**Kick-off: exoskeleton for our gait experiments**

Our rehabilitation research group needs a lower limb exoskeleton for its own experiments, with driven hips and knees and unpowered ankles. It carries patients through level walking and helps them stand up; crutches keep their balance. We build one this year.

**Wearers.** Hip to knee and knee to ankle each measure 415 to 445 mm, the pelvis is 270 to 310 mm wide, and the shoe size is 46. The pelvis section must open, because patients can't step through a closed ring.

**Room and mass.** It walks between parallel bars 650 mm apart and weighs no more than 24 kg. Empty, it hangs from the two 8 mm ropes of our overhead frame.

**Motion and load.**
- Hip: 15° back to 90° forward. Knee: straight to 105°. Both reach 212°/s.
- Each leg swings the wearer's limb, taken as 5 kg at 400 mm below the hip (2.33 kg at the ankle), and holds it straight and level.
- The structure carries 70.9 Nm at each hip and 49.4 Nm at each knee, in both directions, for a million strides.

**Energy return.** The experiments compare walking with and without energy return at the hips. It must add at least 10 Nm at 22° from the angle where it is switched in, use no power to stay in or out, and not hinder sitting down.

**Safety.** Every driven joint needs a mechanical end stop that holds at full speed if the controls fail. Joint angles must be known at power-up.

**Supply.** Controllers and stop circuit stand in our cabinet, which gives 30 V and 1,040 W for the motors. Use is indoors and dry.

**Money and making.** Materials and bought parts should stay under €20,000. Our precision-mechanics workshop builds it. It has two machinists, and there is no money for moulds or dies beyond simple forms.

# The design

## What the leg asks of each joint

Holding the straight leg level is the hardest steady task. The limb asks 5 kg × 9.81 × 0.4 m = 20 Nm of the hip. The exoskeleton's own leg adds about 27 Nm (estimate), so the hip needs 47 Nm. The knee lifts 2.33 kg × 9.81 × 0.41 m = 9 Nm plus its own shank and foot, about 14 Nm in all.

At the cuffs, the structural loads become 70.9 Nm / 0.198 m = 358 N on the thigh and 49.4 Nm / 0.157 m = 315 N on the shank.

## One drive, four times

The 650 mm between the bars favours a flat motor in line with its gear. I take a 90 mm frameless outer-rotor motor (260 W, 0.988 Nm, 30 V) and a 50:1 strain wave gear. With the leg adapter the drive is 105 mm long. The same drive serves hips and knees, so there is one set of fixtures and spares. A motor and gear without housings also suit the budget, because the workshop can make the housings.

| Choice | Taken | Alternative | Why it loses |
|---|---|---|---|
| Gear ratio | 50:1: 1,780 rpm × 6 / 50 = 214°/s | 100:1 | 107°/s, half the speed asked |
| | 0.988 × 50 × 0.75 = 37 Nm rated | 30:1 | 22 Nm rated, under half the 47 Nm |
| Energy return | springs, locked in for walking | springs always coupled | 30.8 Nm/rad × 1.57 rad = 48 Nm at 90°, above the motor's 37 Nm |
| Lock | pin in a hole | friction clutch | 21.5 Nm / (0.063 m × 0.3) = 1.1 kN of pressing force |
| Pelvis | metal arms inside a shell | 3.5 mm plastic shell alone | 3 × 70,900 / (152 × 3.5²) = 114 MPa of shear across the back |

| Axis | Steady need | Rated in motion | Gear peak | Structural load |
|---|---|---|---|---|
| Hip | 47 Nm | 37 Nm | 73 Nm | 70.9 Nm |
| Knee | 14 Nm | 37 Nm | 73 Nm | 49.4 Nm |

The gear's crossed roller bearing is also the joint bearing. A 100 N side push at the ankle tilts the hip with 86 Nm, against a catalogue 187 Nm.

## Energy return that lets go

A rope drum on a thin bearing surrounds the hip gear, so it adds no width. Two ropes pull on it at 53 mm radius, each against a tension spring beside the thigh. With 5.49 N/mm a spring, the stiffness is 2 × 5,490 × 0.053² = 30.8 Nm/rad, or 11.8 Nm at 22°. One spring alone would give half of that.

A lug in a notch limits the drum to ±40° against the thigh. That is 37 mm of rope, so the springs are stretched 37 mm at neutral and neither rope goes slack. At 22° the harder-worked spring pulls 315 N. Its 3.5 mm wire on a 24 mm mean diameter then bears 8 × 315 × 24 / (π × 3.5³) × 1.22 = 548 MPa. The spring maker must confirm a million strides at that. The ends are coned down to small eyes, which shortens the arm that bends them.

A bistable solenoid pushes a 5 mm pin into one of 48 holes in a disc on the drum. It draws power only to switch. With the pin out, the drum follows the thigh and sitting is free.

## Stops that survive a runaway

Each joint has a fixed steel disc with two lugs and a moving disc with one. The gap is 160° and the moving lug 40°, which leaves 120°. Turning the lugs gives the hip −17° to 103° and the knee 0° to 120°.

At 212°/s the rotor holds ½ × 1.51 × 3.7² = 10 J at the joint. I estimate the blow at 520 Nm. The wearer's limb adds ½ × 0.8 × 3.7² = 5.5 J at the hip, not counted yet. The lugs overlap by 8 × 2.4 mm at 42 mm radius, so they press with 645 MPa. The plate is therefore tempered to a yield of 900 MPa, and four spring pins that shear at 900 Nm hold each fixed disc. An absolute encoder fits between the discs, where the moving lug never comes.

## Carrying torque through adjustable links

Screw friction alone shouldn't carry a reversing torque. At the drives, two 4 mm pins stand 35 mm apart and take 70.9 / 0.035 = 2.0 kN each. At the sliding joints the channel walls carry it, with 0.06 mm of play.

The thigh is a 40 × 16 mm stock slot profile, 284 mm long. It slides at both ends, and its slot takes spring mounting and cuff clamp without a drilled hole. This saves money and machining. The shank is a 5 mm slotted plate. The hip link is 8 mm sheet, cranked 50 mm inward to reach the pelvis.

## A pelvis that opens and resists twist

A milled arm runs inside each half of the shell, from the hip bracket to the spine. Both arms are clamped to a 26 × 16 mm bar. With the clamps slack, the halves slide apart or right off. The width between the pads goes from 259 to 331 mm.

Opposed hip torques twist the bar with 70,900 / (0.235 × 26 × 16²) = 45 MPa of shear. In front there is only shell, which bends open, and three straps.

## Materials and processes for a single machine

| Pieces | Material | Process | What it asks of the shape |
|---|---|---|---|
| Gear and motor mountings, rotor flange | aluminium 7075-T6 | milling, turning | seats of motor and gear must run true to each other |
| Leg adapters, knee offset piece, ankle adapter | aluminium 7075-T6 | milling | cutter radii; 4 mm roots where a lip or tongue bends |
| Rope drum, ratchet disc | aluminium 7075-T6 | turning from tube, drilling, milling the drum's notch | round outlines |
| Pelvis arms, back bar, bar clamps | aluminium 7075-T6 | milling | thickness can follow the load |
| Pelvis brackets, shell clamps, spring mountings, draw blocks | aluminium 6061-T6 | milling | pockets open to one face |
| Stop discs; drive shafts | steel 42CrMo4 | milling; turning and grinding | lugs in one piece with the disc |
| Hip and shank links | stainless steel 304 | laser; hip link also bent | only the guiding flanks are milled |
| Thigh profile | aluminium 6063-T6 | sawing, flanks milled, a cross hole drilled for the stop pin | constant section |
| Covers, backing plates; sole plates | aluminium 5052-H32; 7075-T6 | laser | flat |
| Shells | HDPE | 6 mm plate formed hot | must leave the form; 3.5 mm wall at the pad |
| Straps; pads and insoles | fabric; foam | cutting, folding; cutting, pelvis pads also bent warm | |

The main bought parts are motors, gears, bearings, encoders, solenoids, springs, ropes, sprung orthotic ankle joints and running shoes.

## Leads, assembly and service

Each drive has phase, sensor and encoder leads, tied to an acetal anchor so that a pull doesn't reach the solder. With the two solenoid leads, which also carry the pin switches, that makes fourteen plugs. All electronics except Hall boards and encoders stay in the cabinet, which saves mass.

Assembly starts with the motor module on its shaft. Drum or guard ring, stop disc, gear and motor then go on the gear mounting, followed by the rotor, the cover and the lead anchor. The profile takes its slot nuts, then the stop pin above the knee's two, and joins hip and knee; springs, thigh cuff, and shank with foot follow. Two screws draw each spring mounting down to stretch the springs. They also let them off before the thigh's length is changed. Finally the legs hang on the pelvis, and each encoder is zeroed at its stop without a wearer.

## Check against the brief

| Target | Verdict |
|---|---|
| Thigh and shank 415 to 445 mm | Met: 408 to 452 and 410 to 450 mm |
| Pelvis 270 to 310 mm; opens | Met: 259 to 331 mm; opening takes a key to four M5 screws |
| Shoe size 46 | Met: bought in that size |
| Pass 650 mm | Met only at rest: the drives move out with the pelvis, from 588 mm over the motors at its narrowest to 639 mm for a 310 mm pelvis. The 5.5 mm left on each side is less than the pelvis sways in walking: the drives must get shorter, or the group agree to wider bars. The rotors turn uncovered, and need guards that aren't in the model yet |
| 24 kg | To be weighed: budget 18 kg, but the pieces add up to an estimated 20.7 kg |
| Two 8 mm ropes | Met: two M8 eye bolts, with about 10 kg on each, of 140 |
| Ranges | Met: −17° to 103°, 0° to 120° |
| 212°/s | To be tested: nominal motor speed gives 214°/s |
| Swing the limb, help in standing up | To be tested, once the group has named the patients' mass and the torque is worked out |
| Hold it level | To be tested: raising the leg the last stretch takes more than the rated 37 Nm, but only briefly and under the 73 Nm peak. At rest the gear's friction helps, so the motor needs at most 47 / 50 = 0.94 Nm of its 0.988. That is only 5% in hand on an estimated weight: the leg must be weighed, and the winding's temperature watched in a long hold |
| 70.9 and 49.4 Nm, a million strides | To be tested: estimates are 152 MPa in the hip link, whose steel endures about 240, and 103 in the pelvis arms, of 159. Holes and roots must be worked out first |
| Energy return 10 Nm | Met: 11.8 Nm; free in sitting, no holding power |
| End stops | To be tested: an estimated 645 MPa on the lugs, of 900, from the rotor alone. The sum must be redone with limb and leg, and the lugs enlarged if they would yield; above about 52°/s the gear must be inspected afterwards |
| Angle at power-up | Met: absolute encoders |
| 30 V, 1,040 W | Met at rated current: 4 × 7.06 A × 30 V = 847 W. Four peaks of 14 A at once could take 1,680 W, so the controllers must cap their sum; short peaks to be tested. The cabinet must also give 24 V for the solenoids with their switches and 5 V for the sensors |
| €20,000 | Not costed: quotes must be added up before ordering, and delivery times and the two machinists' hours set against this year; shared drives, stock profile and simple forms serve it |

Weak spots that stay open:
- A break in the lip of the knee offset piece would let the wearer fall. At 5 mm thick the lip might see 335 MPa in standing up, close to its estimated limit of 345. It is therefore 6 mm thick: about 335 × (5/6)² = 233 MPa in bending. That still exceeds the 159 MPa that the alloy endures, so its life must be worked out, and the lip thickened if that is too short.
- The pelvis can twist 3.5°, which the encoders don't see. Unless the group can work with that, arms and bar must get stiffer.
- The pin lets go only near the springs' balance. A hip left locked comes to rest on the drum's stop. Each solenoid is therefore bought with a switch on the pin's tail, which closes only when the pin is clear of the disc. The controller starts sitting down or standing up only when both switches are closed, so a broken wire counts as a locked hip. After a power cut the solenoid can't free it: a hand release must be added.
- At the shortest thigh, no more than 21 mm may be taken up at the knee, and the bent knee must be checked by hand. A 4 mm spring pin across the profile's slot stops the knee's upper nut there, so that the driven knee can't run into the profile. It fits into the 9 mm that the shortest thigh leaves between the nuts of knee and draw block.

design.py (build123d, millimetres) builds the pieces and their assembly, and ends with product, the parts list, where each made piece names the folder of its shop programs. Part 1 of 3:

FILE: design.py
"""Lower limb exoskeleton: driven hips and knees, clutched springs at the hips, passive ankles."""
import math
from collections import defaultdict
from functools import cache

from build123d import *


# ---- Skeleton ----
# Leg pieces: Z runs inward along the joint's axis from the rotor's outer face, Y up, X fore and aft.
THIGH = 430 + 20  # nominal length and its setting (22 each way)
SHANK = 430 - 20  # nominal length and its setting (20 each way)
ANKLE_Z = 97
KNEE_Z = ANKLE_Z + SHANK
HIP_Z = KNEE_Z + THIGH
HALF_WIDTH = 294
PELVIS_LEAN = 7.5
HIP_RANGE, KNEE_RANGE, ANKLE_SWING, DRUM_SWING = (-17, 103), (0, 120), 15, 40
RATIO, MOTOR_NM, GEAR_EFFICIENCY, GEAR_PEAK_NM, JOINT_SPEED, MOTOR_AMPS = 50, 0.988, 0.75, 73, 212, 7.06
TORQUES = {"hip": RATIO * MOTOR_NM + 21.5, "knee": RATIO * MOTOR_NM}

# ---- Standard sizes ----
PITCH = {3: 0.5, 4: 0.7, 5: 0.8, 6: 1, 8: 1.25}
CLEAR = {3: 3.4, 4: 4.5, 5: 5.5, 6: 6.6}
SINK = 2.24  # head of an ISO 10642 screw, in diameters
POCKET_R = 5.25  # corners for a 10 mm cutter
RIVET_HOLE, RIVET_PLAY = 4.2, 0.06  # the set rivet allows for the scatter of a formed wall
RIVET_CAP, RIVET_CAP_H, RIVET_SQUEEZE = 9, 1.3, 0.3  # wide, low caps that clamp the tape
# Bore, outside of the inner ring, outside, width, ball.
BEARINGS = {"6001": (12, 17.1, 28, 8, 4.76), "6902": (15, 19.2, 28, 7, 3.97), "KA035XP0": (88.9, 93.4, 101.6, 6.35, 3.18)}

# ---- Drive: depths along Z ----
ROTOR_Z, HUB_Z, SHOULDER_Z, ROTOR_END = 3.5, 10, 26.5, 34.5
OUTER_BEARING_Z, WASHER_Z, WASHER_END, INNER_BEARING_Z, RING_Z = 27, 34, 35, 44, 52
STATOR_LUG_Z, BOARD_Z, BOARD_T = 26, 36.5, 1.6
MOUNT_Z, STATOR_SEAT_Z, MOUNT_SEAT_Z = 41, 46, 51
LINK_Z, TAB_Z, TAB_END = 41, 47, 54.5  # the knee offset piece's lip is 6 thick: 233 MPa in standing up, where 5 would see 335
WEB_Z, GEAR_SCREW_Z = 56.5, 59.6
DRUM_BEARING_Z, STOP_Z, STOP_FACE, PILOT_END, STOP_LUG_END = 58.55, 64.9, 67.6, 68.5, 70.4
DRUM_SHOULDER_Z = DRUM_BEARING_Z + 0.02  # the seat is shorter than the ring, so that the stop disc clamps it
GEAR_Z, NUT_RING_Z, OUTPUT_RING_Z, FLEX_Z, OUTPUT_Z = 67, 71.4, 76, 93, 96
WAVE_Z, WAVE_END = 63, 83
ADAPTER_Z, OUTPUT_SCREW_Z, DRIVE_LENGTH, COVER_T = 95, 101.9, 105, 1
KEY_Z, KEY_LENGTH, KEY_W, KEY_FLOOR, KEYWAY_TOP = (18.5, 73), 10, 3, 2.7, 5.9  # DIN 6885 keys

# ---- Drive: radii and hole patterns (radius, count, first angle) ----
MOTOR_R, GEAR_R, PILOT_R, ADAPTER_R, STOP_BORE_R = 45, 45, 35, 47, 37
DRUM_SEAT_R = BEARINGS["KA035XP0"][0] / 2
MOUNT_R = 46  # gear mounting and stop disc: the shoulders of the drum bearing, 1.55 high
ROTOR_SCREWS, STATOR_SCREWS = (37, 3, 90), (23.5, 3, 90)
GEAR_SCREWS, OUTPUT_HOLES = (31, 16, 0), (42, 12, 0)
FIXED_LUG, MOVING_LUG = 18, 40  # degrees
LUG_SPAN = KNEE_RANGE[1] - KNEE_RANGE[0] + MOVING_LUG + FIXED_LUG
# The middles of the two lugs of each joint's fixed stop disc.
STOP_LUGS = {f"{side} {joint}": [way * middle - 90 + end * LUG_SPAN / 2 for end in (-1, 1)]
             for side, way in (("left", 1), ("right", -1)) for joint, middle in (("hip", sum(HIP_RANGE) / 2), ("knee", -sum(KNEE_RANGE) / 2))}
# Uneven circles (radius, angles) clock the stop discs: they go on at one position only, with a screw through each fixed lug
OUTPUT_SCREWS, STOP_SCREWS, ENCODER_SCREWS = (OUTPUT_HOLES[0], range(-60, 241, 30)), (41.3, sorted(sum(STOP_LUGS.values(), []))), (41.3, (77, 103))
STOP_PINS, STOP_PIN_DEPTH = (40.5, (25, 155, 255, 285)), 5.6  # spring pins take a blow on the stop, and shear at 900 Nm
RADIAL_ANGLES, RADIAL_Z, RADIAL_THREAD = (-35, 0, 35, 145, 180, 215), 46, 6.3
TAB_W, TAB_TOP = 46, 69
TAB_HOLES = [(-15.5, 62), (-8, 53), (8, 53), (15.5, 62)]
TAB_PINS, PIN_D = [(-17.5, 51), (17.5, 51)], 4  # spring pins carry the reversing torque of hip and knee: 2.8 kN each at peak, of 5.6
FLAT_Y, FOOT_SCREW_X, FOOT_SCREW_Z = -42, 15.5, 47
# Absolute joint encoder between the stop discs, where the moving lug never comes
ENCODER_R, ENCODER_ARC, SCALE_R, SCALE_ARC, SCALE_T = (37.2, 45.8), 40, (38.3, 46.2), 260, 0.7
ENCODER_LEAD, ENCODER_HOLE, ENCODER_REBATE = (0, 42), 3.6, (39.2, -8)  # the rebate that leads it out: distance from the axis, angle
POLES, LEAD_ANGLE, LEAD_X, BOARD_BORE_R, BOARD_TAB_R, BOARD_TAB_W = 22, 20, 48, 28.5, 58, 30
PHASE_NETS = {"U": "red", "V": "blue", "W": "white"}
HALL_NETS = {"+5V": "green", "GND": "blue", "H1": "yellow", "H2": "brown", "H3": "grey", "NTC": "violet"}
ENCODER_NETS, ENCODER_AMPS = {"ENC+5V": "red", "ENC0V": "blue", "A": "white", "B": "grey", "SCREEN": "black"}, 0.06
WINDING_X, PHASE_HOLE, HALL_HOLE = 34, 1.5, 0.9
PHASE_PADS, HALL_PADS = [-12.2 + 3.6 * k for k in range(3)], [2.5 * k for k in range(6)]
BOARD_PEGS, PEG_D = (36, (-40, 80, 185)), 2  # uneven pegs of the stator's coil former set the Hall timing
ANCHOR_Z, ANCHOR_W, ANCHOR_FOOT_W, ANCHOR_FOOT_X, ANCHOR_END = (40, 43, 53), 24, 16, 50.5, 72  # takes the pull of the leads
ANCHOR_EYE, ANCHOR_EYE_D, ANCHOR_SCREW_Z = (65.5, 1), 6.4, 48

# Turned outlines: radius, depth, and a chamfer where there is one.
ROTOR_FLANGE = [(4.5, HUB_Z, 0.3), (10, HUB_Z), (10, 1.5, 1), (20.5, 1.5), (20.5, 0, 0.5), (42, 0, 1), (42, ROTOR_Z), (28.98, ROTOR_Z),
                (28.98, 6, 0.5), (15, 6, 1.5), (15, 15, 1.5), (10, 15, 1.5), (10, SHOULDER_Z, 0.5), (4.5, SHOULDER_Z, 0.5)]
# Ground seats for a 6902 (15 k5) and a 6001 (12 k5) bearing; both ends are 9 f7.
SHAFT = [(0, 7), (4.49, 7, 0.5), (4.49, SHOULDER_Z), (7.503, SHOULDER_Z, 0.4), (7.503, INNER_BEARING_Z), (6.003, INNER_BEARING_Z),
         (6.003, WAVE_Z, 0.4), (4.49, WAVE_Z), (4.49, 86, 0.5), (0, 86)]
GROOVE_W = 1.1
SHAFT_GROOVES = [(8.6, HUB_Z - GROOVE_W), (11.5, RING_Z), (8.6, WAVE_END)]  # DIN 471: diameter, start
# Two 28 H7 bearing seats: the 6001 is located, the 6902 floats on a wave washer. The pilot, turned to suit its seat, centres the shaft in the gear.
MOTOR_MOUNTING = [(12.5, WASHER_END), (14.005, WASHER_END), (14.005, OUTER_BEARING_Z, 0.5), (18.98, OUTER_BEARING_Z, 1), (18.98, MOUNT_Z),
                  (37.49, MOUNT_Z, 0.5), (37.49, MOUNT_SEAT_Z, 0.5), (19, MOUNT_SEAT_Z, 1.5), (19, WEB_Z, 1), (14.005, WEB_Z, 0.5),
                  (14.005, INNER_BEARING_Z), (12.5, INNER_BEARING_Z)]
STATOR_RECESS = (18.98, 28.5)
BORE_GROOVE = (29.4, RING_Z, 1.3)  # DIN 472: diameter, start, width
# Takes the gear's 70 h7 pilot and the motor mounting in seats that run true to each other, and the drum bearing's 3.5 inch bore.
GEAR_MOUNTING = [(37.5, MOUNT_Z, 0.5), (MOUNT_R, MOUNT_Z), (MOUNT_R, DRUM_SHOULDER_Z), (DRUM_SEAT_R, DRUM_SHOULDER_Z), (DRUM_SEAT_R, STOP_Z, 0.5),
                 (STOP_BORE_R - 0.03, STOP_Z), (STOP_BORE_R - 0.03, PILOT_END, 0.3), (PILOT_R, PILOT_END, 0.3), (PILOT_R, GEAR_Z), (26, GEAR_Z), (26, WEB_Z),
                 (35.5, WEB_Z), (35.5, MOUNT_SEAT_Z), (37.5, MOUNT_SEAT_Z)]
# At the knees a ring takes the drum bearing's place, and covers the gap between the stop discs.
GUARD_R, GUARD_SCREW_Z, GUARD_SCREW_ANGLE = 47.8, 61.7, 45
KNEE_GUARD = [(DRUM_SEAT_R + 0.1, DRUM_SHOULDER_Z, 0.3), (GUARD_R, DRUM_SHOULDER_Z, 1), (GUARD_R, OUTPUT_RING_Z, 0.3), (46.9, OUTPUT_RING_Z),
              (46.9, STOP_Z - 0.2), (DRUM_SEAT_R + 0.1, STOP_Z - 0.2)]

# ---- Hip clutch and springs ----
DISC_Z, DRUM_Z, DRUM_FLANGE_END, DRUM_END = 55.5, 61, 67, 92
DRUM_R, DRUM_BORE_R, ROPE_R, ROPE_D, ROPE_Z, GROOVE_PITCH = 53.5, 48, 53, 3, 75.5, 9
DRUM = [(50.8, STOP_Z), (50.8, DRUM_Z, 0.5), (60, DRUM_Z, 0.3), (60, DRUM_FLANGE_END, 0.5), (DRUM_R, DRUM_FLANGE_END), (DRUM_R, DRUM_END, 0.5),
        (DRUM_BORE_R, DRUM_END, 0.5), (DRUM_BORE_R, STOP_Z)]
DRUM_LUG, DRUM_LUG_Z, DRUM_NOTCH_Z = 18, 88, 87.5  # a lug of the hip adapter in a notch of the drum's rim ends the springs' travel
RATCHET_DISC = [(DRUM_BORE_R, DISC_Z, 0.5), (69, DISC_Z, 0.5), (69, DRUM_Z, 0.5), (50.8, DRUM_Z, 0.5), (50.8, DRUM_BEARING_Z), (DRUM_BORE_R, DRUM_BEARING_Z)]
RATCHET_HOLES, RATCHET_HOLE_D, DRUM_SCREWS = (63, 48, 0), 5.5, (56.5, 8, 18.75)
PLUNGER_D = 5  # with the drum on its stop it bears the whole hip torque: 1500 N at 95 Nm, 78 MPa of shear
ROPE_CLAMP, ROPE_NOTCH = (18, 16, 4.5), 0.3  # the rope stands 1 out of the drum, and is squeezed by 0.7
SOLENOID_Z, SOLENOID_END, SOLENOID_W, SOLENOID_H, SOLENOID_HOLES, STROKE = 14, 47.5, 20, 22, [(-6, 6), (6, -6)], 7
PLUNGER_Y, ROTOR_CLEARANCE_Y = -RATCHET_HOLES[0], -MOTOR_R - 1.5
SOLENOID_SCREWS, SOLENOID_SCREW_Z = [(x, PLUNGER_Y + y) for x, y in SOLENOID_HOLES], TAB_END - 2.3
SPRING_WIRE, SPRING_R, SPRING_COILS, SPRING_STRETCH, EYE_R, EYE_RISE = 3.5, 12, 21, 37, 7, 9.5
CONE_COILS = 1  # each end is coned down to its eye's radius, so that the pull bends the eye and its root on a short arm
SPRING_BODY = SPRING_COILS * SPRING_WIRE + SPRING_STRETCH
SPRING_LENGTH = SPRING_BODY + 2 * EYE_RISE  # between the eyes' centres
SPRING_PIN, CLEVIS_D, CLEVIS_HOLE, CLEVIS_LENGTH, COTTER_Z = (32, -243), 5, 5.1, 32, 61.2
SPRING_MOUNT_Y, SPRING_MOUNT_Z, SPRING_MOUNT_W = (-266, -234), (62, 97), 80
SPRING_MOUNT_SCREWS, SPRING_MOUNT_SEAT, SPRING_MOUNT_GROOVE, FORK_X, FORK_W, FORK_DEPTH = (-241, -257.5), 71, 13, 16.5, 9, 17
DRAW_BLOCK_Y, DRAW_BLOCK_W, DRAW_TONGUE, DRAW_SCREW_X, DRAW_SCREW_Z, DRAW_THREAD = (-281, -267), 34, (7.8, 2.5), 10.5, 79, 12
DRAW_BLOCK_SCREW = sum(DRAW_BLOCK_Y) / 2
SPRING_MOUNT_POCKETS = ([(-3, -26.5), (-3, 26.5)], 23, 22, 12.5)  # from below: places, width, length, depth
THIMBLE_R, CLIP_PLACES = 5, (18, 31)

# ---- Thigh and shank ----
# Each end of the profile gives half of the thigh's setting, which keeps its lower end clear of the bent knee
PROFILE_W, PROFILE_T, PROFILE_Z, PROFILE_TOP, PROFILE_LENGTH, SLOT_LIP = 40, 16, 90, -85, 284, 4.5
# Channel walls carry the joints' torque: they are H7, and the flanks of the links are milled to slide between them. Clamps slide with more play.
SKIM, LINK_PLAY = 0.5, 0.06
CHANNEL_W = PROFILE_W - SKIM
LINK_W = CHANNEL_W - LINK_PLAY
CLAMP_CHANNEL_W, CLAMP_W = LINK_W + 0.3, 48
# Half of the 8 mm T-slot, and one of the two chambers: across, depth.
SLOT = [(4, 0), (4, SLOT_LIP), (10, SLOT_LIP), (10, 7), (5, 12.3)]
CHAMBER = [(12.5, 2.5), (17.5, 2.5), (17.5, 13.5), (8, 13.5), (12.5, 8.5)]
HIP_ADAPTER = [(32, -64), (25, -131)]
KNEE_ADAPTER = [(25, -104)]
HIP_PAD_TOP, HIP_PAD_Z, HIP_ADAPTER_SCREWS = -58, 84, (-99, -122)
KNEE_PAD_Z, KNEE_ADAPTER_SCREWS = 87, (-82, -96)
ROOT_R = 4  # the offset piece's lip and the ankle adapter's tongue are bent at every step, and have round roots
OFFSET_TOP, OFFSET_W, OFFSET_WALL_Z, OFFSET_SCREWS = 121, 48, 84, (91, 109)
OFFSET_SHOULDER, OFFSET_FLOOR_T = TAB_TOP + ROOT_R, 6  # the lip is flat as far as it lies on the gear mounting's tab
OFFSET_SLOPE = [(OFFSET_TOP, OFFSET_WALL_Z), (OFFSET_TOP - OFFSET_WALL_Z + LINK_Z, LINK_Z)]
SLIDE_STOP_Y, SLIDE_STOP_DEPTH = -310, 7  # a pin across the profile's slot stops the knee's upper nut 21 above its place as drawn
LINK_T, SHANK_LINK_Z, SHANK_LINK_Y, SHANK_SLOT = 5, 97, (-335, -54), 20
ANKLE_ADAPTER_Y, ANKLE_ADAPTER_Z, ANKLE_ADAPTER_SCREWS = (68, 132), (92, 110), (123, 103)
TONGUE_W, TONGUE_END, TONGUE_ROOT, TONGUE_Z, TONGUE_SCREWS = 20, 30, 62, (99, 105), (37, 50)
THIGH_PAD, SHANK_PAD = -198, -157  # middle of each shell's clamp, below its joint
PAD_W, PAD_H, BACKING_T, EAR_T = 76, 58, 4, 9
PAD_SCREWS = [(x, y) for x in (-31, 31) for y in (-21, 21)]
CLAMP_SCREWS, THIGH_CLAMP_WALL, SHANK_CLAMP_WALL, SHANK_CLAMP_PLAY = (-20, 20), 3, 8, 0.4
EAR_POCKETS = ([(-30, 0), (30, 0)], 12, 32, 6.5)  # from the shell's side: places, width, length, depth

# ---- Pelvis ----
BRACKET_Y, BRACKET_Z, BRACKET_W, EYE_Z = (138, 204), (97, 151), 52, 128
GUIDE_W, GUIDE_Z = 58, (92, 105)  # the flange that holds the hip link
BRACKET_MID, BRACKET_HOLLOW, HOLLOW_W, HOLLOW_Z = sum(BRACKET_Y) / 2, 51, 46, (106, 145.5)
BRACKET_SCREWS = [(x, y) for x in (-12, 12) for y in (-23, 23)]
GUIDE_POCKETS = ([(-13.5, BRACKET_MID + 2), (13.5, BRACKET_MID + 2)], 13, 44, 6)  # under the hip link: places, width, length, depth
ROOF_SLOT, ROOF_SLOT_DEPTH = (31, 15), 11  # the hollow goes on beside the eye bolt's thread
BOSS_D, BOSS_HOLE = 14.7, 15  # bosses pass through the shell, so that the screws clamp metal on metal
HIP_LINK_T, HIP_LINK_W, HIP_LINK_R = 8, 50, 16
HIP_CHANNEL_W, SKIM_RUN_OUT = HIP_LINK_W - SKIM, (136, 10)  # Y, radius
HIP_LINK = [(y, z - HIP_LINK_T / 2, *r) for y, z, *r in [(36, TAB_Z), (84, TAB_Z, HIP_LINK_R), (134, BRACKET_Z[0], HIP_LINK_R), (238, BRACKET_Z[0])]]  # middle line: Y, Z, radius
HIP_LINK_SCREWS, HIP_LINK_SLOT = (156, 197), 26

# ---- Shells: X rearward, Y up, Z outward ----
SHELL_SHEET, WALL, THINNING, PAD_EDGE_R = 6, 3.5, 0.22, 4  # the plate, the wall at the pad, and how much less the wings may keep
WAIST_Z = HALF_WIDTH - BRACKET_Z[1]
WAIST = [(-100, -7), (-70, 102, 70), (-29, WAIST_Z, 20), (29, WAIST_Z, 20), (112, 108, 80), (128, -7)]  # X, Z, radius
SKIRT = [(0, 0), (0, 0), (12, 12), (11, 12), (20, 7), (22, 0)]  # how far each of those corners moves out at the lower rim
PELVIS_Y, SKIRT_TOP = (70, 222), 135
# Each half of the brace has an arm inside its shell, from the bracket to the spine, where it is clamped to a common bar. With the clamps slack
# the halves slide apart, or right off, to let the wearer in, and the straps draw them up to the waist: 259 between the pads as drawn, and 331
# with the bar's ends flush in the clamps. In front of the brackets there is only shell, which bends open
ARM_FRONT, ARM_BACK_X, ARM_END_Z = -21, 115.5, 1
ARM_T, ARM_BACK_T, ARM_H, ARM_BACK_H, ARM_TAPER_X = 6, 11, 66, 46, 20
ARM_OUTER_RADII, ARM_INNER_RADII = (17, 77), (20, 66)
BAR_H, BAR_T, BAR_LENGTH, BAR_END_CHAMFER = 26, 16, 134, 5
CAP_LENGTH, CAP_T, CAP_GAP, CAP_PLAY, CAP_SCREW_Y = 30, 6, 0.4, 0.15, (-18, 18)  # the gap lets the screws squeeze the bar
CAP_EAR_H, CAP_EAR_Z = 62, (11.8, 14.8)  # the ears keep the shell's rear edge in
SHELL_NOTCH = (24.5, 71, 12)  # for bar and clamp: half height, Z, radius
PELVIS_WINGS = [[(PELVIS_Y[1], 170), (PELVIS_Y[1], 78, 4), (PELVIS_Y[0], 69, 4), (PELVIS_Y[0], 170)],
                [(PELVIS_Y[1], 170), (PELVIS_Y[1], ARM_END_Z), (BRACKET_MID + SHELL_NOTCH[0], ARM_END_Z), (BRACKET_MID + SHELL_NOTCH[0], *SHELL_NOTCH[1:]),
                 (BRACKET_MID - SHELL_NOTCH[0], *SHELL_NOTCH[1:]), (BRACKET_MID - SHELL_NOTCH[0], ARM_END_Z), (PELVIS_Y[0], ARM_END_Z), (PELVIS_Y[0], 170)]]
FOAM_T, FOAM_H, FOAM_BEND_R, FOAM_WING = 4, 74, 10, 36  # the pad, and how far it runs along the shell's front wing
WING_RIVET, WING_RIVET_Y = 24, (-24, 0, 24)
# Cuff rows at the bottom, middle and top: Y from the pad's middle, crown's Z, half widths to the front and to the rear.
# Toward the pad the crown rises and the section grows fuller by "swell", dying away over "blend".
THIGH_CUFF = dict(rows=[(-147, -7, 57, 56), (-26, -5, 80, 68), (95, -4, 96, 77)], depth=155, fullness=3.4, swell=(26, 1), blend=140)
SHANK_CUFF = dict(rows=[(-156, -20, 42, 44), (-27, -15, 53, 56), (102, -15, 55, 58)], depth=142, fullness=4.6, swell=(36, 8), blend=64)
# Trim lines of the front and the rear wing: Y, Z, radius.
THIGH_WINGS = [[(85, 10), (85, -24, 60), (48, -128, 12), (-136, -98, 14), (-137, -24, 60), (-137, 10)],
               [(85, 10), (85, -24, 60), (82, -142, 14), (-120, -113, 12), (-137, -24, 60), (-137, 10)]]
SHANK_WINGS = [[(92, 10), (92, -34, 40), (84, -80, 8), (-143, -62, 6), (-146, -34, 40), (-146, 10)],
               [(92, 10), (92, -60, 60), (76, -130.5, 10), (-138, -104, 8), (-146, -34, 40), (-146, 10)]]

# ---- Straps ----
STRAP_W, STRAP_T, TIP_T, HEM_R, HEM_LEG, STRAP_BEND_R = 38, 1.5, 3, 1.5, 17.5, 12
CHAFE_LENGTH, CHAFE_SLOPE, CHAFE_R, LOOP_WIRE, LOOP_SPAN, TIP_START = 27, 20, 6, 2.9, 9, 3.5
PELVIS_STRAP_Y, PELVIS_RIVET_Z = (187, 146, 105), 93
# Leg straps: Y, Z of the front rivet, Z of the rear rivet, hook tip.
LEG_STRAPS = {"upper thigh": (8, -101, -112, "Thigh"), "lower thigh": (-60, -90, -102, "Thigh"),
              "upper shank": (35, -54, -104, "Long"), "lower shank": (-76, -48, -92, "Short")}
HOOK_TIPS = {"Pelvis": 168, "Long": 138, "Thigh": 115, "Short": 85}

# ---- Foot: X outward from the shoe's middle, Y rearward from the ankle, Z up from the floor ----
SHOE_X, FOOTBED, SOLE_PLATE_T, STIRRUP_T, STIRRUP_Z = 125, 28, 4, 4, 105
SOLE_SCREWS = [(x, y) for x in (-10, 10) for y in (-18.5, 18.5)]
SOLE_SLOT, SOLE_SLOT_PITCH, SOLE_SLOT_Y = (40, 8), 14, (-78, 52)  # they save weight at ball and heel, where the plate is least bent
STIRRUP_W, STIRRUP_FOOT_W, STIRRUP_END = 40, 50, 17
# Fronts of the layers under the foot (Y, half width); the soft ones run out where the toe spring rises to them
PLATE_FRONT, FILLER_FRONT, INSOLE_FRONT, INSOLE_T = (-105, 44), (-148, 40), (-163, 38), 3
HEEL_Y, HEEL_R, LINING_T, HEEL_CUP_H, HEEL_CUP_LEG = 48, 38, 4, 53, 10
# Rows of the upper: Y, half width, height, fullness.
UPPER = [(-212, 9, 63, 2.4), (-205, 21, 69, 2.5), (-190, 33, 73, 2.6), (-165, 44, 74, 2.7), (-135, 50, 76, 2.7), (-100, 51, 85, 2.6), (-65, 52, 99, 2.9),
         (-30, 55, 114, 3.4), (5, 56, 128, 3.8), (40, 52, 136, 4), (68, 44, 138, 4), (86, 32, 134, 4), (96, 19, 122, 4), (100, 8, 102, 4)]
UPPER_BASE, UPPER_WALL = 20, 3.5
COLLAR = [(-46, 170), (-42, 108), (-31, 76), (-12, 63), (10, 62), (35, 70), (58, 89), (78, 94), (112, 84)]
# Sewn-on panels of the upper: toe cap, heel counter and the stays of each side (Y, Z), eyestay (X, Y); the sole's toe bumper (X, Z).
PANEL_T, BUMPER_T = 1, 2.2
TOE_CAP = [(-225, 20), (-225, 64), (-190, 61, 60), (-152, 48, 20), (-140, 20)]
HEEL_COUNTER = [(5, 20), (22, 36, 30), (62, 52, 60), (88, 76, 10), (115, 76), (115, 20)]
STAYS, STAY_W = [[(-92, 84), (-45, 58, 80), (-14, 31)], [(-66, 96), (-30, 64, 80), (2, 36)], [(-24, 27), (40, 53, 70), (84, 87)]], 6
EYESTAY = [(14, -30), (11, -124, 6), (-11, -124, 6), (-14, -30), (-34, -30), (-25, -142, 12), (25, -142, 12), (34, -30)]
TOE_BUMPER = [(20, 36), (7, 62, 5), (-7, 62, 5), (-20, 36)]
SOLE_PLAN = [(0, -211), (23, -203), (43, -175), (54, -130), (55, -70), (57, 0), (53, 50), (40, 86), (20, 102), (0, 105)]
LACE_BOW = [(0, -49, 6), (24, -56, 9), (40, -76, 6), (28, -82, 8), (3, -56, 10), (-14, -72, 10), (-30, -98, 5)]  # X, Y, height over the upper
SOLE_TOP = [(115, FOOTBED), (-140, FOOTBED, 190), (-222, 54)]

# ---- Leads ----
# Latched wire-to-wire housings, no two alike: kind, width, thickness, length, columns, rows.
PLUGS = {"Phase plug": ("Mini-Fit 2x2", 9.6, 9.6, 20, 2, 2), "Sensor plug": ("Micro-Fit 2x3", 9.9, 6.9, 14, 3, 2), "Solenoid plug": ("JST SM 4", 12.5, 6.5, 18, 4, 1),
         "Encoder plug": ("JST SM 5", 15, 6.5, 18, 5, 1)}
# Free lengths from hold to hold, and the way to the plug in the drive's frame.
LEADS = {
    "left hip phases": ((232, 50), [(76, 52, 38), (60, 95, 56), (28, 150, 74), (13, 195, 83), (12, 218, 86.3), (20, 248, 84), (28, 262, 80)]),
    "left hip sensors": ((250, 43), [(85, 36, 38), (70, 90, 54), (38, 150, 76), (21, 195, 83), (19, 218, 86.7), (28, 243, 90), (38, 252, 95)]),
    "left hip encoder": ((236, 32), [(78, 56, 50), (55, 100, 63), (22, 150, 78), (8, 195, 85), (5, 218, 87), (3, 238, 83), (2, 248, 78)]),
    "left clutch": ((14, 125), [(-13.5, -73, 19), (-24, -106, 14), (-14, -138, 16), (-11, -170, 18), (-16, -186, 18)]),
    "left knee phases": ((253,), [(82, 38, 40), (125, 25, 72), (150, -25, 88), (140, -65, 75), (122, -88, 52), (112, -98, 42)]),
    "left knee sensors": ((263,), [(86, 21, 42), (130, 5, 82), (160, -45, 99), (158, -100, 88), (150, -128, 72), (146, -140, 64)]),
    "left knee encoder": ((41,), [(78, 34, 46), (88, 35, 48), (98, 36, 51)]),
    "right hip phases": ((147, 70), [(76, 50, 30), (57, 82, 24), (30, 97, 40), (0, 100, 49.6), (-32, 96, 46), (-48, 80, 42), (-54, 68, 42)]),
    "right hip sensors": ((190, 55), [(86, 33, 29), (74, 76, 14), (38, 104, 40), (0, 110, 60.1), (-36, 110, 56), (-48, 102, 54)]),
    "right hip encoder": ((146, 40), [(80, 56, 45), (62, 82, 42), (30, 91, 41), (0, 92, 42.8), (-26, 90, 36), (-36, 87, 30)]),
    "right clutch": ((14, 140), [(-13.5, -73, 19), (-24, -84, 20), (-38, -66, 24), (-52, -32, 32), (-58, -6, 40), (-58, 6, 42), (-58, 18, 42)]),
    "right knee phases": ((203,), [(82, 37, 37), (120, 32, 48), (142, 0, 56), (118, -32, 62), (92, -22, 66), (88, -8, 68)]),
    "right knee sensors": ((160,), [(86, 19, 37), (105, 0, 44), (112, -35, 46), (135, -50, 52), (155, -38, 58), (163, -28, 60)]),
    "right knee encoder": ((41,), [(78, 34, 46), (88, 35, 48), (98, 36, 51)]),
}
JACKET_START, JACKET_HEADING, BARE_PAIRS = (20, 39.5, 44.5), -14, 24  # the encoder's cable in the gear mounting's rebate, and its length from there to the head
# The point of the way that is held, the lead's heading there, how, and on what.
TIES = {**{f"left hip {lead}": (4, (0, 1, 0), "tie", "Hip link-1") for lead in ("phases", "sensors", "encoder")},
        **{f"right hip {lead}": (3, (-1, 0, 0), "tape", "Hip link-2") for lead in ("phases", "sensors", "encoder")},
        "left clutch": (0, (0, -1, 0), "tie", "Solenoid frame-1"), "right clutch": (0, (0, -1, 0), "tie", "Solenoid frame-2")}
# Where each lead is tied to the anchor (across, Z, heading), and its length up to there. Silicone is poured over the solder lands.
ANCHOR_TIES = {"phases": (8.6, 33.9, 0, 17), "sensors": (-6.25, 34.2, 0, 18), "encoder": (10.5, 44.8, -15, 39)}
COIL_R, COIL_LEAD_Z = 8.8, 19

# ---- Gait: hip, knee, ankle ----
STAND, SIT = (0, 0, 0), (85, 90, 5)
STRIDE = [(22, 58, 12), (22, 5, -10), (5, 10, 5), (-14, 6, 14)]  # swing, heel strike, mid stance, push off

LOW = (Align.CENTER, Align.CENTER, Align.MIN)


# ---- Sketches and features that many pieces use ----
def polar(radius, angle):
    return radius * math.cos(math.radians(angle)), radius * math.sin(math.radians(angle))


def pattern(radius, count, first):
    return [polar(radius, first + 360 * k / count) for k in range(count)]


def uneven(radius, angles):
    return [polar(radius, angle) for angle in angles]


def inboard(z):
    return Plane.XY.offset(z)


def outboard(z):
    """The face at depth z that looks outward; Y is still up."""
    return Plane((0, 0, z), x_dir=(-1, 0, 0), z_dir=(0, 0, -1))


def radial(radius, angle, z):
    return Plane((*polar(radius, angle), z), x_dir=(0, 0, 1), z_dir=(*polar(1, angle), 0))


def column(heights):
    return [(0, y) for y in heights]


def outside(spots):
    """The same spots, seen from an outboard face."""
    return [(-x, y) for x, y in spots]


def chamfered(outline):
    points = []
    for k, (r, z, *size) in enumerate(outline):
        here = Vector(r, z)
        neighbours = [Vector(outline[i % len(outline)][:2]) for i in (k - 1, k + 1)]
        points += [here + (n - here).normalized() * size[0] for n in neighbours] if size else [here]
    return [(p.X, p.Y) for p in points]


def half_section(outline):
    return Face(Wire.make_polygon([(r, 0, z) for r, z in chamfered(outline)]))


def rounded_line(corners, left=0.0):
    """Edges along corners (x, y, radius), shifted to the left of the way they run."""
    points = [Vector(c[:2]) for c in corners]
    ways = [(b - a).normalized() for a, b in zip(points, points[1:])]
    aside = [Vector(-w.Y, w.X) for w in ways]
    edges, last = [], points[0] + aside[0] * left
    for k in range(1, len(points) - 1):
        turn = math.atan2(ways[k - 1].cross(ways[k]).Z, ways[k - 1].dot(ways[k]))
        radius = math.copysign(corners[k][2], turn) if len(corners[k]) > 2 else 0
        centre = points[k] - ways[k - 1] * radius * math.tan(turn / 2) + aside[k - 1] * radius
        arc = [centre + n * (left - radius) for n in (aside[k - 1], (aside[k - 1] + aside[k]).normalized(), aside[k])]
        edges += [Edge.make_line(last, arc[0])] + ([Edge.make_three_point_arc(*arc)] if radius else [])
        last = arc[2]
    return edges + [Edge.make_line(last, points[-1] + aside[-1] * left)]


def upward(edges):
    face = Face(Wire(edges))
    return face if face.normal_at().Z > 0 else -face


def rounded_face(corners, left=0.0):
    edges = rounded_line(corners, left)
    return upward(edges + [Edge.make_line(edges[-1] @ 1, edges[0] @ 0)])


def bent_section(corners, low, high):
    """The section of a bent sheet that lies between two shifts of a line."""
    a, b = rounded_line(corners, low), rounded_line(corners, high)
    return upward(a + b + [Edge.make_line(a[0] @ 0, b[0] @ 0), Edge.make_line(a[-1] @ 1, b[-1] @ 1)])


def band(width, ys, radius=0):
    """A rectangle about X = 0 between two heights."""
    with BuildSketch(mode=Mode.PRIVATE) as sketch:
        with Locations((0, sum(ys) / 2)):
            Rectangle(width, abs(ys[1] - ys[0]))
        if radius:
            fillet(sketch.vertices(), radius)
    return sketch.sketch


def layer(sketch, z0, z1, mode=Mode.ADD):
    extrude(Pos(0, 0, z0) * sketch, amount=z1 - z0, dir=(0, 0, 1), mode=mode)


def ring(r0, r1, z0, z1, mode=Mode.ADD, start=0, arc=360):
    revolve(Rot(0, 0, start) * half_section([(r0, z0), (r1, z0), (r1, z1), (r0, z1)]), Axis.Z, arc, mode=mode)


def bore(face, spots, outline):
    tool = Solid.revolve(half_section(outline), 360, Axis.Z)
    add([face.location * Pos(x, y) * tool for x, y in spots], mode=Mode.SUBTRACT)


def holes(face, spots, d, depth):
    bore(face, spots, [(0, 0), (d / 2, 0), (d / 2, -depth), (0, -depth)])


def sunk_holes(face, spots, m, depth):
    head, r = SINK * m / 2, CLEAR[m] / 2
    bore(face, spots, [(0, 0), (head, 0), (r, r - head), (r, -depth), (0, -depth)])


def blind_holes(face, spots, d, depth):
    bore(face, spots, [(0, 0), (d / 2, 0), (d / 2, -depth), (0, -depth - 0.3 * d)])


def pockets(face, spots, width, length, depth):
    """They save weight"""
    for x, y in spots:
        extrude(face * Pos(x, y) * band(width, (-length / 2, length / 2), POCKET_R), amount=-depth, mode=Mode.SUBTRACT)


def blind_threads(face, spots, m, depth):
    core, floor = round(m - PITCH[m], 1) / 2, depth + 2 * PITCH[m]
    bore(face, spots, [(0, 0), (m / 2, 0), (m / 2, -depth), (core, -depth), (core, -floor), (0, -floor - 0.6 * core)])


# ---- The drive, common to hips and knees ----
def make_rotor_flange():
    with BuildPart() as part:
        revolve(half_section(ROTOR_FLANGE), Axis.Z)
        sunk_holes(outboard(0), outside(pattern(*ROTOR_SCREWS)), 3, ROTOR_Z)
        Box(KEYWAY_TOP, KEY_W, SHOULDER_Z, align=(Align.MIN, Align.CENTER, Align.MIN), mode=Mode.SUBTRACT)
    return part.part


def make_drive_shaft():
    with BuildPart() as part:
        revolve(half_section(SHAFT), Axis.Z)
        for d, z in SHAFT_GROOVES:
            ring(d / 2, 8, z, z + GROOVE_W, Mode.SUBTRACT)
        with BuildSketch(Plane.YZ.offset(KEY_FLOOR)):
            with Locations(*column(KEY_Z)):
                SlotOverall(KEY_LENGTH, KEY_W, rotation=90)
        extrude(amount=3, mode=Mode.SUBTRACT)
    return part.part


def make_motor_mounting():
    with BuildPart() as part:
        revolve(half_section(MOTOR_MOUNTING), Axis.Z)
        ring(0, BORE_GROOVE[0] / 2, RING_Z, RING_Z + BORE_GROOVE[2], Mode.SUBTRACT)
        ring(*STATOR_RECESS, MOUNT_Z, STATOR_SEAT_Z, Mode.SUBTRACT)
        holes(inboard(MOUNT_SEAT_Z), pattern(*STATOR_SCREWS), 3, MOUNT_SEAT_Z - STATOR_SEAT_Z)
        for angle in RADIAL_ANGLES:
            blind_threads(radial(GEAR_MOUNTING[0][0], angle, RADIAL_Z), [(0, 0)], 3, RADIAL_THREAD)
    return part.part


def make_gear_mounting(outline=GEAR_MOUNTING):
    with BuildPart() as part:
        revolve(half_section(outline), Axis.Z)
        with BuildSketch(inboard(TAB_Z)) as tab:
            Circle(MOUNT_R)
            add(band(TAB_W, (0, TAB_TOP - 0.3), 2))
            fillet(tab.vertices().filter_by_position(Axis.Y, 30, MOUNT_R), 6.5)
            Circle(40, mode=Mode.SUBTRACT)
        extrude(amount=TAB_END - TAB_Z)
        layer(band(60, (-50, FLAT_Y)), MOUNT_Z, TAB_END, Mode.SUBTRACT)  # seat of the solenoid bracket
        layer(Rot(0, 0, ENCODER_REBATE[1]) * Pos(14, ENCODER_REBATE[0]) * band(56, (0, 20), 6.5), MOUNT_Z, TAB_Z, Mode.SUBTRACT)
        holes(inboard(STOP_Z), [ENCODER_LEAD], ENCODER_HOLE, STOP_Z - TAB_Z)
        holes(radial(-FLAT_Y, -90, FOOT_SCREW_Z), column((-FOOT_SCREW_X, FOOT_SCREW_X)), 4, 10)
        holes(radial(MOUNT_R, LEAD_ANGLE, ANCHOR_SCREW_Z), [(0, 0)], 3, 10)
        holes(inboard(TAB_END), TAB_HOLES, 5, TAB_END - TAB_Z)
        holes(inboard(TAB_END), TAB_PINS, PIN_D, TAB_END - TAB_Z)
        holes(inboard(PILOT_END), pattern(*GEAR_SCREWS), CLEAR[3], PILOT_END - WEB_Z)
        holes(inboard(GEAR_SCREW_Z), pattern(*GEAR_SCREWS), 6.2, GEAR_SCREW_Z - WEB_Z)
        blind_threads(inboard(STOP_Z), uneven(*STOP_SCREWS) + uneven(*ENCODER_SCREWS), 3, 6)
        blind_holes(inboard(STOP_Z), uneven(*STOP_PINS), PIN_D, STOP_PIN_DEPTH)
        for angle in RADIAL_ANGLES:
            sunk_holes(radial(MOUNT_R, angle, RADIAL_Z), [(0, 0)], 3, 10)
    return part.part


def stop_screws(joint):
    """The screws of a fixed stop disc: those in its lugs, and those in its face."""
    radius, angles = STOP_SCREWS
    return uneven(radius, STOP_LUGS[joint]), uneven(radius, [a for a in angles if a not in STOP_LUGS[joint]])


def fixed_stop_disc(joint):
    """Its two lugs leave the joint's travel; at the hips it also clamps the drum bearing."""
    in_lugs, in_face = stop_screws(joint)
    with BuildPart() as part:
        ring(STOP_BORE_R, MOUNT_R, STOP_Z, STOP_FACE)
        for middle in STOP_LUGS[joint]:
            ring(STOP_BORE_R, MOUNT_R, STOP_FACE, STOP_LUG_END, start=middle - FIXED_LUG / 2, arc=FIXED_LUG)
        sunk_holes(inboard(STOP_LUG_END), in_lugs, 3, STOP_LUG_END - STOP_Z)
        sunk_holes(inboard(STOP_FACE), in_face, 3, STOP_FACE - STOP_Z)
        holes(inboard(STOP_FACE), uneven(*STOP_PINS), PIN_D, STOP_FACE - STOP_Z)
        holes(inboard(STOP_FACE), uneven(*ENCODER_SCREWS), CLEAR[3], STOP_FACE - STOP_Z)
        holes(inboard(STOP_FACE), [ENCODER_LEAD], ENCODER_HOLE, STOP_FACE - STOP_Z)
    return part.part


def make_left_knee_stop_disc():
    return fixed_stop_disc("left knee")


def make_right_knee_stop_disc():
    return fixed_stop_disc("right knee")


def make_left_hip_stop_disc():
    return fixed_stop_disc("left hip")


def make_right_hip_stop_disc():
    return fixed_stop_disc("right hip")


def make_output_stop_disc():
    """Carries the moving lug and the encoder's scale, and is the nut of the output screws."""
    with BuildPart() as part:
        revolve(half_section([(38, NUT_RING_Z), (46.5, NUT_RING_Z), (46.5, OUTPUT_RING_Z + 1.5), (GEAR_R, OUTPUT_RING_Z + 1.5, 0.3),
                              (GEAR_R, OUTPUT_RING_Z), (38, OUTPUT_RING_Z)]), Axis.Z)
        ring(38, 46.5, STOP_FACE + 0.4, NUT_RING_Z, start=-90 - MOVING_LUG / 2, arc=MOVING_LUG)
        holes(inboard(OUTPUT_RING_Z), uneven(*OUTPUT_SCREWS), 3, OUTPUT_RING_Z - NUT_RING_Z)
    return part.part


def make_knee_guard_ring():
    with BuildPart() as part:
        revolve(half_section(KNEE_GUARD), Axis.Z)
        holes(radial(GUARD_R, 0, GUARD_SCREW_Z), [(0, 0)], 3, 5)
    return part.part


def make_encoder_head():
    with BuildPart() as part:
        ring(*ENCODER_R, STOP_FACE, STOP_LUG_END, start=90 - ENCODER_ARC / 2, arc=ENCODER_ARC)
        with Locations((*ENCODER_LEAD, TAB_Z)):  # the lead's sleeve lines its hole
            Cylinder(ENCODER_HOLE / 2 - 0.3, STOP_FACE - TAB_Z, align=LOW)
        sunk_holes(inboard(STOP_LUG_END), uneven(*ENCODER_SCREWS), 3, STOP_LUG_END - STOP_FACE)
    return part.part


def make_encoder_scale():
    with BuildPart() as part:
        ring(*SCALE_R, NUT_RING_Z - SCALE_T, NUT_RING_Z, start=90 - SCALE_ARC / 2, arc=SCALE_ARC)
    return part.part


def make_lead_anchor():
    """Sits astride the gear mounting, covers the back of the board's tab, and has an eye for the leads' ties."""
    under, over, top = ANCHOR_Z
    with BuildPart() as part:
        for width, start, end, radius, z0, z1 in ((ANCHOR_W, PILOT_R, ANCHOR_END, 3, BOARD_Z, over), (ANCHOR_FOOT_W, PILOT_R, ANCHOR_FOOT_X, 1, over, top)):
            layer(Rot(0, 0, -90) * band(width, (start, end), radius), z0, z1)
        layer(band(2 * BOARD_TAB_R + 1, (-ANCHOR_W, ANCHOR_W)), BOARD_Z, under, Mode.SUBTRACT)
        holes(inboard(top), [(0, 0)], 2 * MOUNT_R, top)
        holes(inboard(over), [ANCHOR_EYE], ANCHOR_EYE_D, over - BOARD_Z)
        holes(radial(ANCHOR_FOOT_X, 0, ANCHOR_SCREW_Z), [(0, 0)], CLEAR[3], 6)
    return part.part


def adapter_outline(taper):
    x, y = taper[0]
    touch = polar(ADAPTER_R, math.degrees(math.atan2(y, x) + math.acos(ADAPTER_R / math.hypot(x, y))))
    flank = [touch, *[(x, y, 60) for x, y in taper[:-1]], (*taper[-1], 2)]
    edges = rounded_line(flank + [(-x, *rest) for x, *rest in flank[::-1]])
    return upward(edges + [Edge.make_three_point_arc((-touch[0], touch[1]), (0, ADAPTER_R), touch)])

def adapter(taper, pad_top, pad_z, channel_top, channel_z, screws, screw_hole):
    with BuildPart() as part:
        layer(adapter_outline(taper), pad_z, DRIVE_LENGTH)
        layer(band(100, (pad_top, 50)), pad_z, ADAPTER_Z, Mode.SUBTRACT)
        # Seat for the gear's 90 h7 output flange.
        revolve(half_section([(0, ADAPTER_Z), (GEAR_R + 0.3, ADAPTER_Z), (GEAR_R, ADAPTER_Z + 0.3), (GEAR_R, OUTPUT_Z), (PILOT_R, OUTPUT_Z),
                              (PILOT_R, DRIVE_LENGTH), (0, DRIVE_LENGTH)]), Axis.Z, mode=Mode.SUBTRACT)
        layer(band(CHANNEL_W, (-150, channel_top), 3.5), channel_z, DRIVE_LENGTH, Mode.SUBTRACT)
        holes(inboard(DRIVE_LENGTH), uneven(*OUTPUT_SCREWS), CLEAR[3], DRIVE_LENGTH - OUTPUT_Z)
        holes(inboard(DRIVE_LENGTH), uneven(*OUTPUT_SCREWS), 6.2, DRIVE_LENGTH - OUTPUT_SCREW_Z)
        holes(inboard(channel_z), column(screws), screw_hole, channel_z - pad_z)
    return part.part


def drum_lug():
    """Its flanks are radial."""
    x, y = polar(DRUM_BORE_R, DRUM_LUG / 2 - 90)
    flank = [(16, HIP_PAD_TOP - 1), (16, HIP_PAD_TOP), (x * HIP_PAD_TOP / y, HIP_PAD_TOP, 3.5), (x, y)]
    return rounded_face(flank + [(-x, *rest) for x, *rest in flank[::-1]])


def make_hip_adapter():
    plate = adapter(HIP_ADAPTER, HIP_PAD_TOP, HIP_PAD_Z, HIP_PAD_TOP - 2.5, PROFILE_Z, HIP_ADAPTER_SCREWS, CLEAR[6])
    with BuildPart() as part:
        add(plate)
        layer(drum_lug(), DRUM_LUG_Z, ADAPTER_Z)
    return part.part


def make_knee_adapter():
    return adapter(KNEE_ADAPTER, -50, KNEE_PAD_Z, SHANK_LINK_Y[1] + 1, SHANK_LINK_Z, KNEE_ADAPTER_SCREWS, 6)


def cover(taper, end):
    with BuildPart() as part:
        layer(adapter_outline(taper), 0, COVER_T)
        layer(band(100, (-150, end)), 0, COVER_T, Mode.SUBTRACT)
    return part.part


def make_hip_cover():
    return cover(HIP_ADAPTER, -60)


def make_knee_cover():
    return cover(KNEE_ADAPTER, -70)


def make_hall_board():
    with BuildPart() as part:
        with BuildSketch() as sketch:
            Circle(MOTOR_R)
            Rectangle(BOARD_TAB_R, BOARD_TAB_W, align=(Align.MIN, Align.CENTER))
            fillet(sketch.vertices().filter_by_position(Axis.X, 30, 60), 1)
            Circle(BOARD_BORE_R, mode=Mode.SUBTRACT)
        extrude(amount=BOARD_T)
        holes(inboard(BOARD_T), [(x, y) for x in (WINDING_X, LEAD_X) for y in PHASE_PADS], PHASE_HOLE, BOARD_T)
        holes(inboard(BOARD_T), [(LEAD_X, y) for y in HALL_PADS], HALL_HOLE, BOARD_T)
        holes(inboard(BOARD_T), uneven(*BOARD_PEGS), PEG_D, BOARD_T)
    return part.part


def make_rotor():
    with BuildPart() as part:
        revolve(half_section([(29, ROTOR_Z, 0.4), (MOTOR_R, ROTOR_Z, 1.5), (MOTOR_R, ROTOR_END), (43, ROTOR_END), (43, ROTOR_Z + 3), (29, ROTOR_Z + 3)]), Axis.Z)
        with BuildSketch(inboard(10)):
            with PolarLocations(42, POLES):  # magnets
                Rectangle(3, 9.5)
        extrude(amount=ROTOR_END - 10)
        holes(inboard(ROTOR_Z + 3), pattern(*ROTOR_SCREWS), 3, 3)
    return part.part


def make_stator():
    with BuildPart() as part:
        with BuildSketch(inboard(12)):
            Circle(30.5)
            with PolarLocations(35, 24):  # teeth
                Rectangle(9.8, 4)
        extrude(amount=21)
        with BuildSketch(inboard(10)):
            with PolarLocations(34.5, 24):  # coils, which end 2 short of the board
                Rectangle(7, 7.4)
        extrude(amount=ROTOR_END - 10)
        ring(20, 30.5, 33, BOARD_Z)  # rim and posts of the insulating coil former carry the board, clear of its copper
        with Locations(*[(*polar(BOARD_PEGS[0], LEAD_ANGLE - angle), ROTOR_END) for angle in BOARD_PEGS[1]]):
            Cylinder(1.8, BOARD_Z - ROTOR_END, align=LOW)
            Cylinder(PEG_D / 2 - 0.05, BOARD_Z + BOARD_T + 0.5 - ROTOR_END, align=LOW)
        holes(inboard(BOARD_Z), [(0, 0)], 55, BOARD_Z)
        for k in range(STATOR_SCREWS[1]):  # feet
            ring(19, 28, STATOR_LUG_Z, STATOR_SEAT_Z, start=STATOR_SCREWS[2] - 15 + 120 * k, arc=30)
        holes(inboard(STATOR_SEAT_Z), pattern(*STATOR_SCREWS), CLEAR[3], STATOR_SEAT_Z)
    return part.part


def make_wave_generator():
    with BuildPart() as part:
        revolve(half_section([(4.5, WAVE_Z, 0.4), (10.5, WAVE_Z), (10.5, 65), (15.5, 65), (15.5, 67.5), (24.6, 67.5, 0.5), (24.6, 75.5, 0.5), (23, 75.5),
                              (23, 79.5), (18, 79.5), (18, WAVE_END), (4.5, WAVE_END)]), Axis.Z)
        Box(KEYWAY_TOP, KEY_W, WAVE_END, align=(Align.MIN, Align.CENTER, Align.MIN), mode=Mode.SUBTRACT)
    return part.part


def make_flexspline():
    with BuildPart() as part:
        revolve(half_section([(24.65, 67.5), (25.2, 67.5), (25.2, FLEX_Z, 0.6), (GEAR_R - 0.02, FLEX_Z), (GEAR_R - 0.02, OUTPUT_Z, 0.3), (PILOT_R, OUTPUT_Z),
                              (PILOT_R, FLEX_Z + 0.6), (24.65, FLEX_Z + 0.6, 1)]), Axis.Z)
        ring(36.2, 38.3, OUTPUT_Z - 1.15, OUTPUT_Z, Mode.SUBTRACT)  # O-ring groove
        holes(inboard(OUTPUT_Z), pattern(*OUTPUT_HOLES), 3.5, 3)
    return part.part


def make_circular_spline():
    """With the inner ring and the rollers of the crossed roller bearing."""
    r = PILOT_R - 0.01
    with BuildPart() as part:
        revolve(half_section([(25.3, GEAR_Z), (r, GEAR_Z, 0.3), (r, 83), (r + 4, 87), (r, 91), (r, 92), (26.5, 92, 1.5), (26.5, 75), (25.3, 75)]), Axis.Z)
        ring(26.8, 28.2, GEAR_Z, GEAR_Z + 0.78, Mode.SUBTRACT)  # O-ring groove
        holes(outboard(GEAR_Z), pattern(*GEAR_SCREWS), 3, 6)
    return part.part


def make_output_ring():
    r = PILOT_R + 0.03
    with BuildPart() as part:
        revolve(half_section([(r, OUTPUT_RING_Z), (GEAR_R - 0.02, OUTPUT_RING_Z, 0.3), (GEAR_R - 0.02, FLEX_Z), (r, FLEX_Z), (r, 91), (r + 4, 87), (r, 83)]), Axis.Z)
        holes(inboard(FLEX_Z), pattern(*OUTPUT_HOLES), 3.5, FLEX_Z - OUTPUT_RING_Z)
    return part.part


# ---- Hip clutch and springs ----
def drum_notch():
    x, y = polar(2 * DRUM_R, DRUM_SWING + DRUM_LUG / 2 - 90)
    return rounded_face([(0, 0), (x, y), (-x, y)])


def make_rope_drum():
    with BuildPart() as part:
        revolve(half_section(DRUM), Axis.Z)
        with Locations((0, 0, ROPE_Z), (0, 0, ROPE_Z + GROOVE_PITCH)):
            Torus(ROPE_R, ROPE_D / 2, mode=Mode.SUBTRACT)
        for z in (ROPE_Z, ROPE_Z + GROOVE_PITCH):
            ring(ROPE_R, DRUM_R + 1, z - ROPE_D / 2, z + ROPE_D / 2, Mode.SUBTRACT)
        layer(drum_notch(), DRUM_NOTCH_Z, DRUM_END, Mode.SUBTRACT)
        holes(inboard(DRUM_FLANGE_END), pattern(*DRUM_SCREWS), 3, DRUM_FLANGE_END - DRUM_Z)
        holes(radial(DRUM_R, 90, ROPE_Z), [(-GROOVE_PITCH / 2, 0), (GROOVE_PITCH / 2, 0)], 3, 7)
    return part.part


def make_ratchet_disc():
    with BuildPart() as part:
        revolve(half_section(RATCHET_DISC), Axis.Z)
        holes(inboard(DRUM_Z), pattern(*RATCHET_HOLES), RATCHET_HOLE_D, DRUM_Z - DISC_Z)
        sunk_holes(outboard(DISC_Z), outside(pattern(*DRUM_SCREWS)), 3, DRUM_Z - DISC_Z)
    return part.part


def make_rope_clamp():
    length, width, thick = ROPE_CLAMP
    with BuildPart() as part:
        with BuildSketch():
            RectangleRounded(width, length, 2)
        extrude(amount=thick)
        Box(3.4, length, ROPE_NOTCH, align=LOW, mode=Mode.SUBTRACT)
        holes(inboard(thick), [(-GROOVE_PITCH / 2, 0), (GROOVE_PITCH / 2, 0)], CLEAR[3], thick)
    return part.part


def make_solenoid_bracket():
    seat = PLUNGER_Y + SOLENOID_H / 2
    with BuildPart() as part:
        plan = [(11, SOLENOID_Z), (11, MOUNT_Z, 3.5), (20, MOUNT_Z, 2), (20, TAB_END)]
        extrude(Plane.XZ.offset(-FLAT_Y) * rounded_face(plan + [(-x, *rest) for x, *rest in plan[::-1]]), amount=FLAT_Y - seat)
        layer(band(50, (ROTOR_CLEARANCE_Y, 0)), 0, MOUNT_Z, Mode.SUBTRACT)
        layer(band(22, (seat - SOLENOID_H, seat)), SOLENOID_END, TAB_END)
        holes(inboard(TAB_END), [(0, PLUNGER_Y)], PLUNGER_D, TAB_END - SOLENOID_END)  # guides the plunger and takes its shear
        holes(inboard(TAB_END), SOLENOID_SCREWS, CLEAR[3], TAB_END - SOLENOID_END)  # their play lets the solenoid line up with the guide
        holes(inboard(TAB_END), SOLENOID_SCREWS, 6.2, TAB_END - SOLENOID_SCREW_Z)
        holes(radial(-seat, -90, FOOT_SCREW_Z), column((-FOOT_SCREW_X, FOOT_SCREW_X)), CLEAR[4], FLAT_Y - seat)
    return part.part


def make_solenoid_frame():
    with BuildPart() as part:
        layer(band(SOLENOID_W, (-SOLENOID_H / 2, SOLENOID_H / 2)), SOLENOID_Z, SOLENOID_END)
        layer(band(SOLENOID_W, (-9, 9)), SOLENOID_Z + 2, SOLENOID_END - 4, Mode.SUBTRACT)
        layer(band(SOLENOID_W, (-9, 9)), 28.5, 31)  # holding magnet
        holes(inboard(SOLENOID_END), [(0, 0)], PLUNGER_D, 4)
        holes(inboard(31), [(0, 0)], 9, 2.5)
        holes(outboard(SOLENOID_Z), [(0, 0)], PLUNGER_D, 2)
        ring(PLUNGER_D / 2, 5, SOLENOID_Z - 1.5, SOLENOID_Z)  # collar of the rear bush
        layer(band(5.8, (-12, -5.5)), SOLENOID_Z - 12.8, SOLENOID_Z)  # position switch
        layer(band(3, (-6, -2.6)), 1.6, 2.2)  # its feeler, which the plunger's tail leaves before the nose enters the disc
        holes(inboard(SOLENOID_END), SOLENOID_HOLES, 3, 4)
    return part.part


def make_solenoid_coil():
    with BuildPart() as part:
        ring(3.55, COIL_R, SOLENOID_Z + 2, SOLENOID_END - 4)
        ring(4.5, 9, 28.5, 31, Mode.SUBTRACT)
    return part.part


def make_solenoid_plunger():
    nose, r = SOLENOID_END - 4 - STROKE, PLUNGER_D / 2 - 0.03
    with BuildPart() as part:
        revolve(half_section([(0, 1), (r, 1, 0.4), (r, SOLENOID_Z + 2), (3.5, SOLENOID_Z + 2), (3.5, nose), (r, nose), (r, TAB_END, 0.7), (0, TAB_END)]), Axis.Z)
    return part.part


def make_tension_spring():
    """Along Z from the centre of its lower eye; both eyes lie in the XZ plane."""
    pitch, lead_in, wound, flare = SPRING_BODY / SPRING_COILS, 45, 360 * SPRING_COILS, (SPRING_R - EYE_R) / (360 * CONE_COILS)
    coil = [(*polar(min(SPRING_R, EYE_R + flare * min(a, wound - a)), a), EYE_RISE + pitch * a / 360) for a in range(lead_in, wound - lead_in + 1, 45)]
    eye = [(-EYE_R, 0, EYE_RISE - 0.5), (-EYE_R, 0, EYE_RISE / 2), *[(x, 0, z) for x, z in (polar(EYE_R, a) for a in range(180, 361, 30))],
           (*polar(EYE_R, 1), EYE_RISE / 2 - 1), (*polar(EYE_R, 15), EYE_RISE - 1.8)]
    stretches = 2 * SPRING_COILS + 4
    with BuildPart() as part:
        with BuildLine():
            path = Spline(*eye, *coil, *[(x, -y, SPRING_LENGTH - z) for x, y, z in eye[::-1]])
        with BuildSketch(Plane(path @ 0, z_dir=path % 0)) as wire:
            Circle(SPRING_WIRE / 2)
        sweep(wire.sketch, Wire([path.trim(k / stretches, (k + 1) / stretches) for k in range(stretches)]), clean=False)
    return part.part


def make_thimble():
    with BuildPart() as part:
        for r, tip, mode in ((THIMBLE_R + 1.2, 13.6, Mode.ADD), (THIMBLE_R, 11, Mode.SUBTRACT)):
            x, y = polar(r, math.degrees(math.asin(r / tip)))
            with BuildSketch(Plane.YZ):
                Circle(r)
                Polygon((x, y), (0, tip), (-x, y), align=None)
            extrude(amount=1.5, both=True, mode=mode)
    return part.part


def make_rope_clip():
    """Saddle, U-bolt and nuts round two strands that run along Z."""
    with BuildPart() as part:
        with BuildSketch(Plane.XZ.offset(ROPE_D)):
            SlotOverall(16, 8)
        extrude(amount=3)
        with BuildSketch(Plane.XZ.offset(ROPE_D + 3)):
            with GridLocations(7, 0, 2, 1):
                RegularPolygon(3.2, 6, rotation=30)
        extrude(amount=2.4)
        with BuildLine() as bow:
            Line((3.5, -11), (3.5, 1))
            ThreePointArc((3.5, 1), (0, 4.5), (-3.5, 1))
            Line((-3.5, 1), (-3.5, -11))
        with BuildSketch(Plane((3.5, -11, 0), z_dir=(0, 1, 0))):
            Circle(1.5)
        sweep(path=bow.line)
    return part.part


def draw_seat(y):
    """The face at height y that looks down the thigh, between the two draw screws."""
    return radial(-y, -90, DRAW_SCREW_Z)
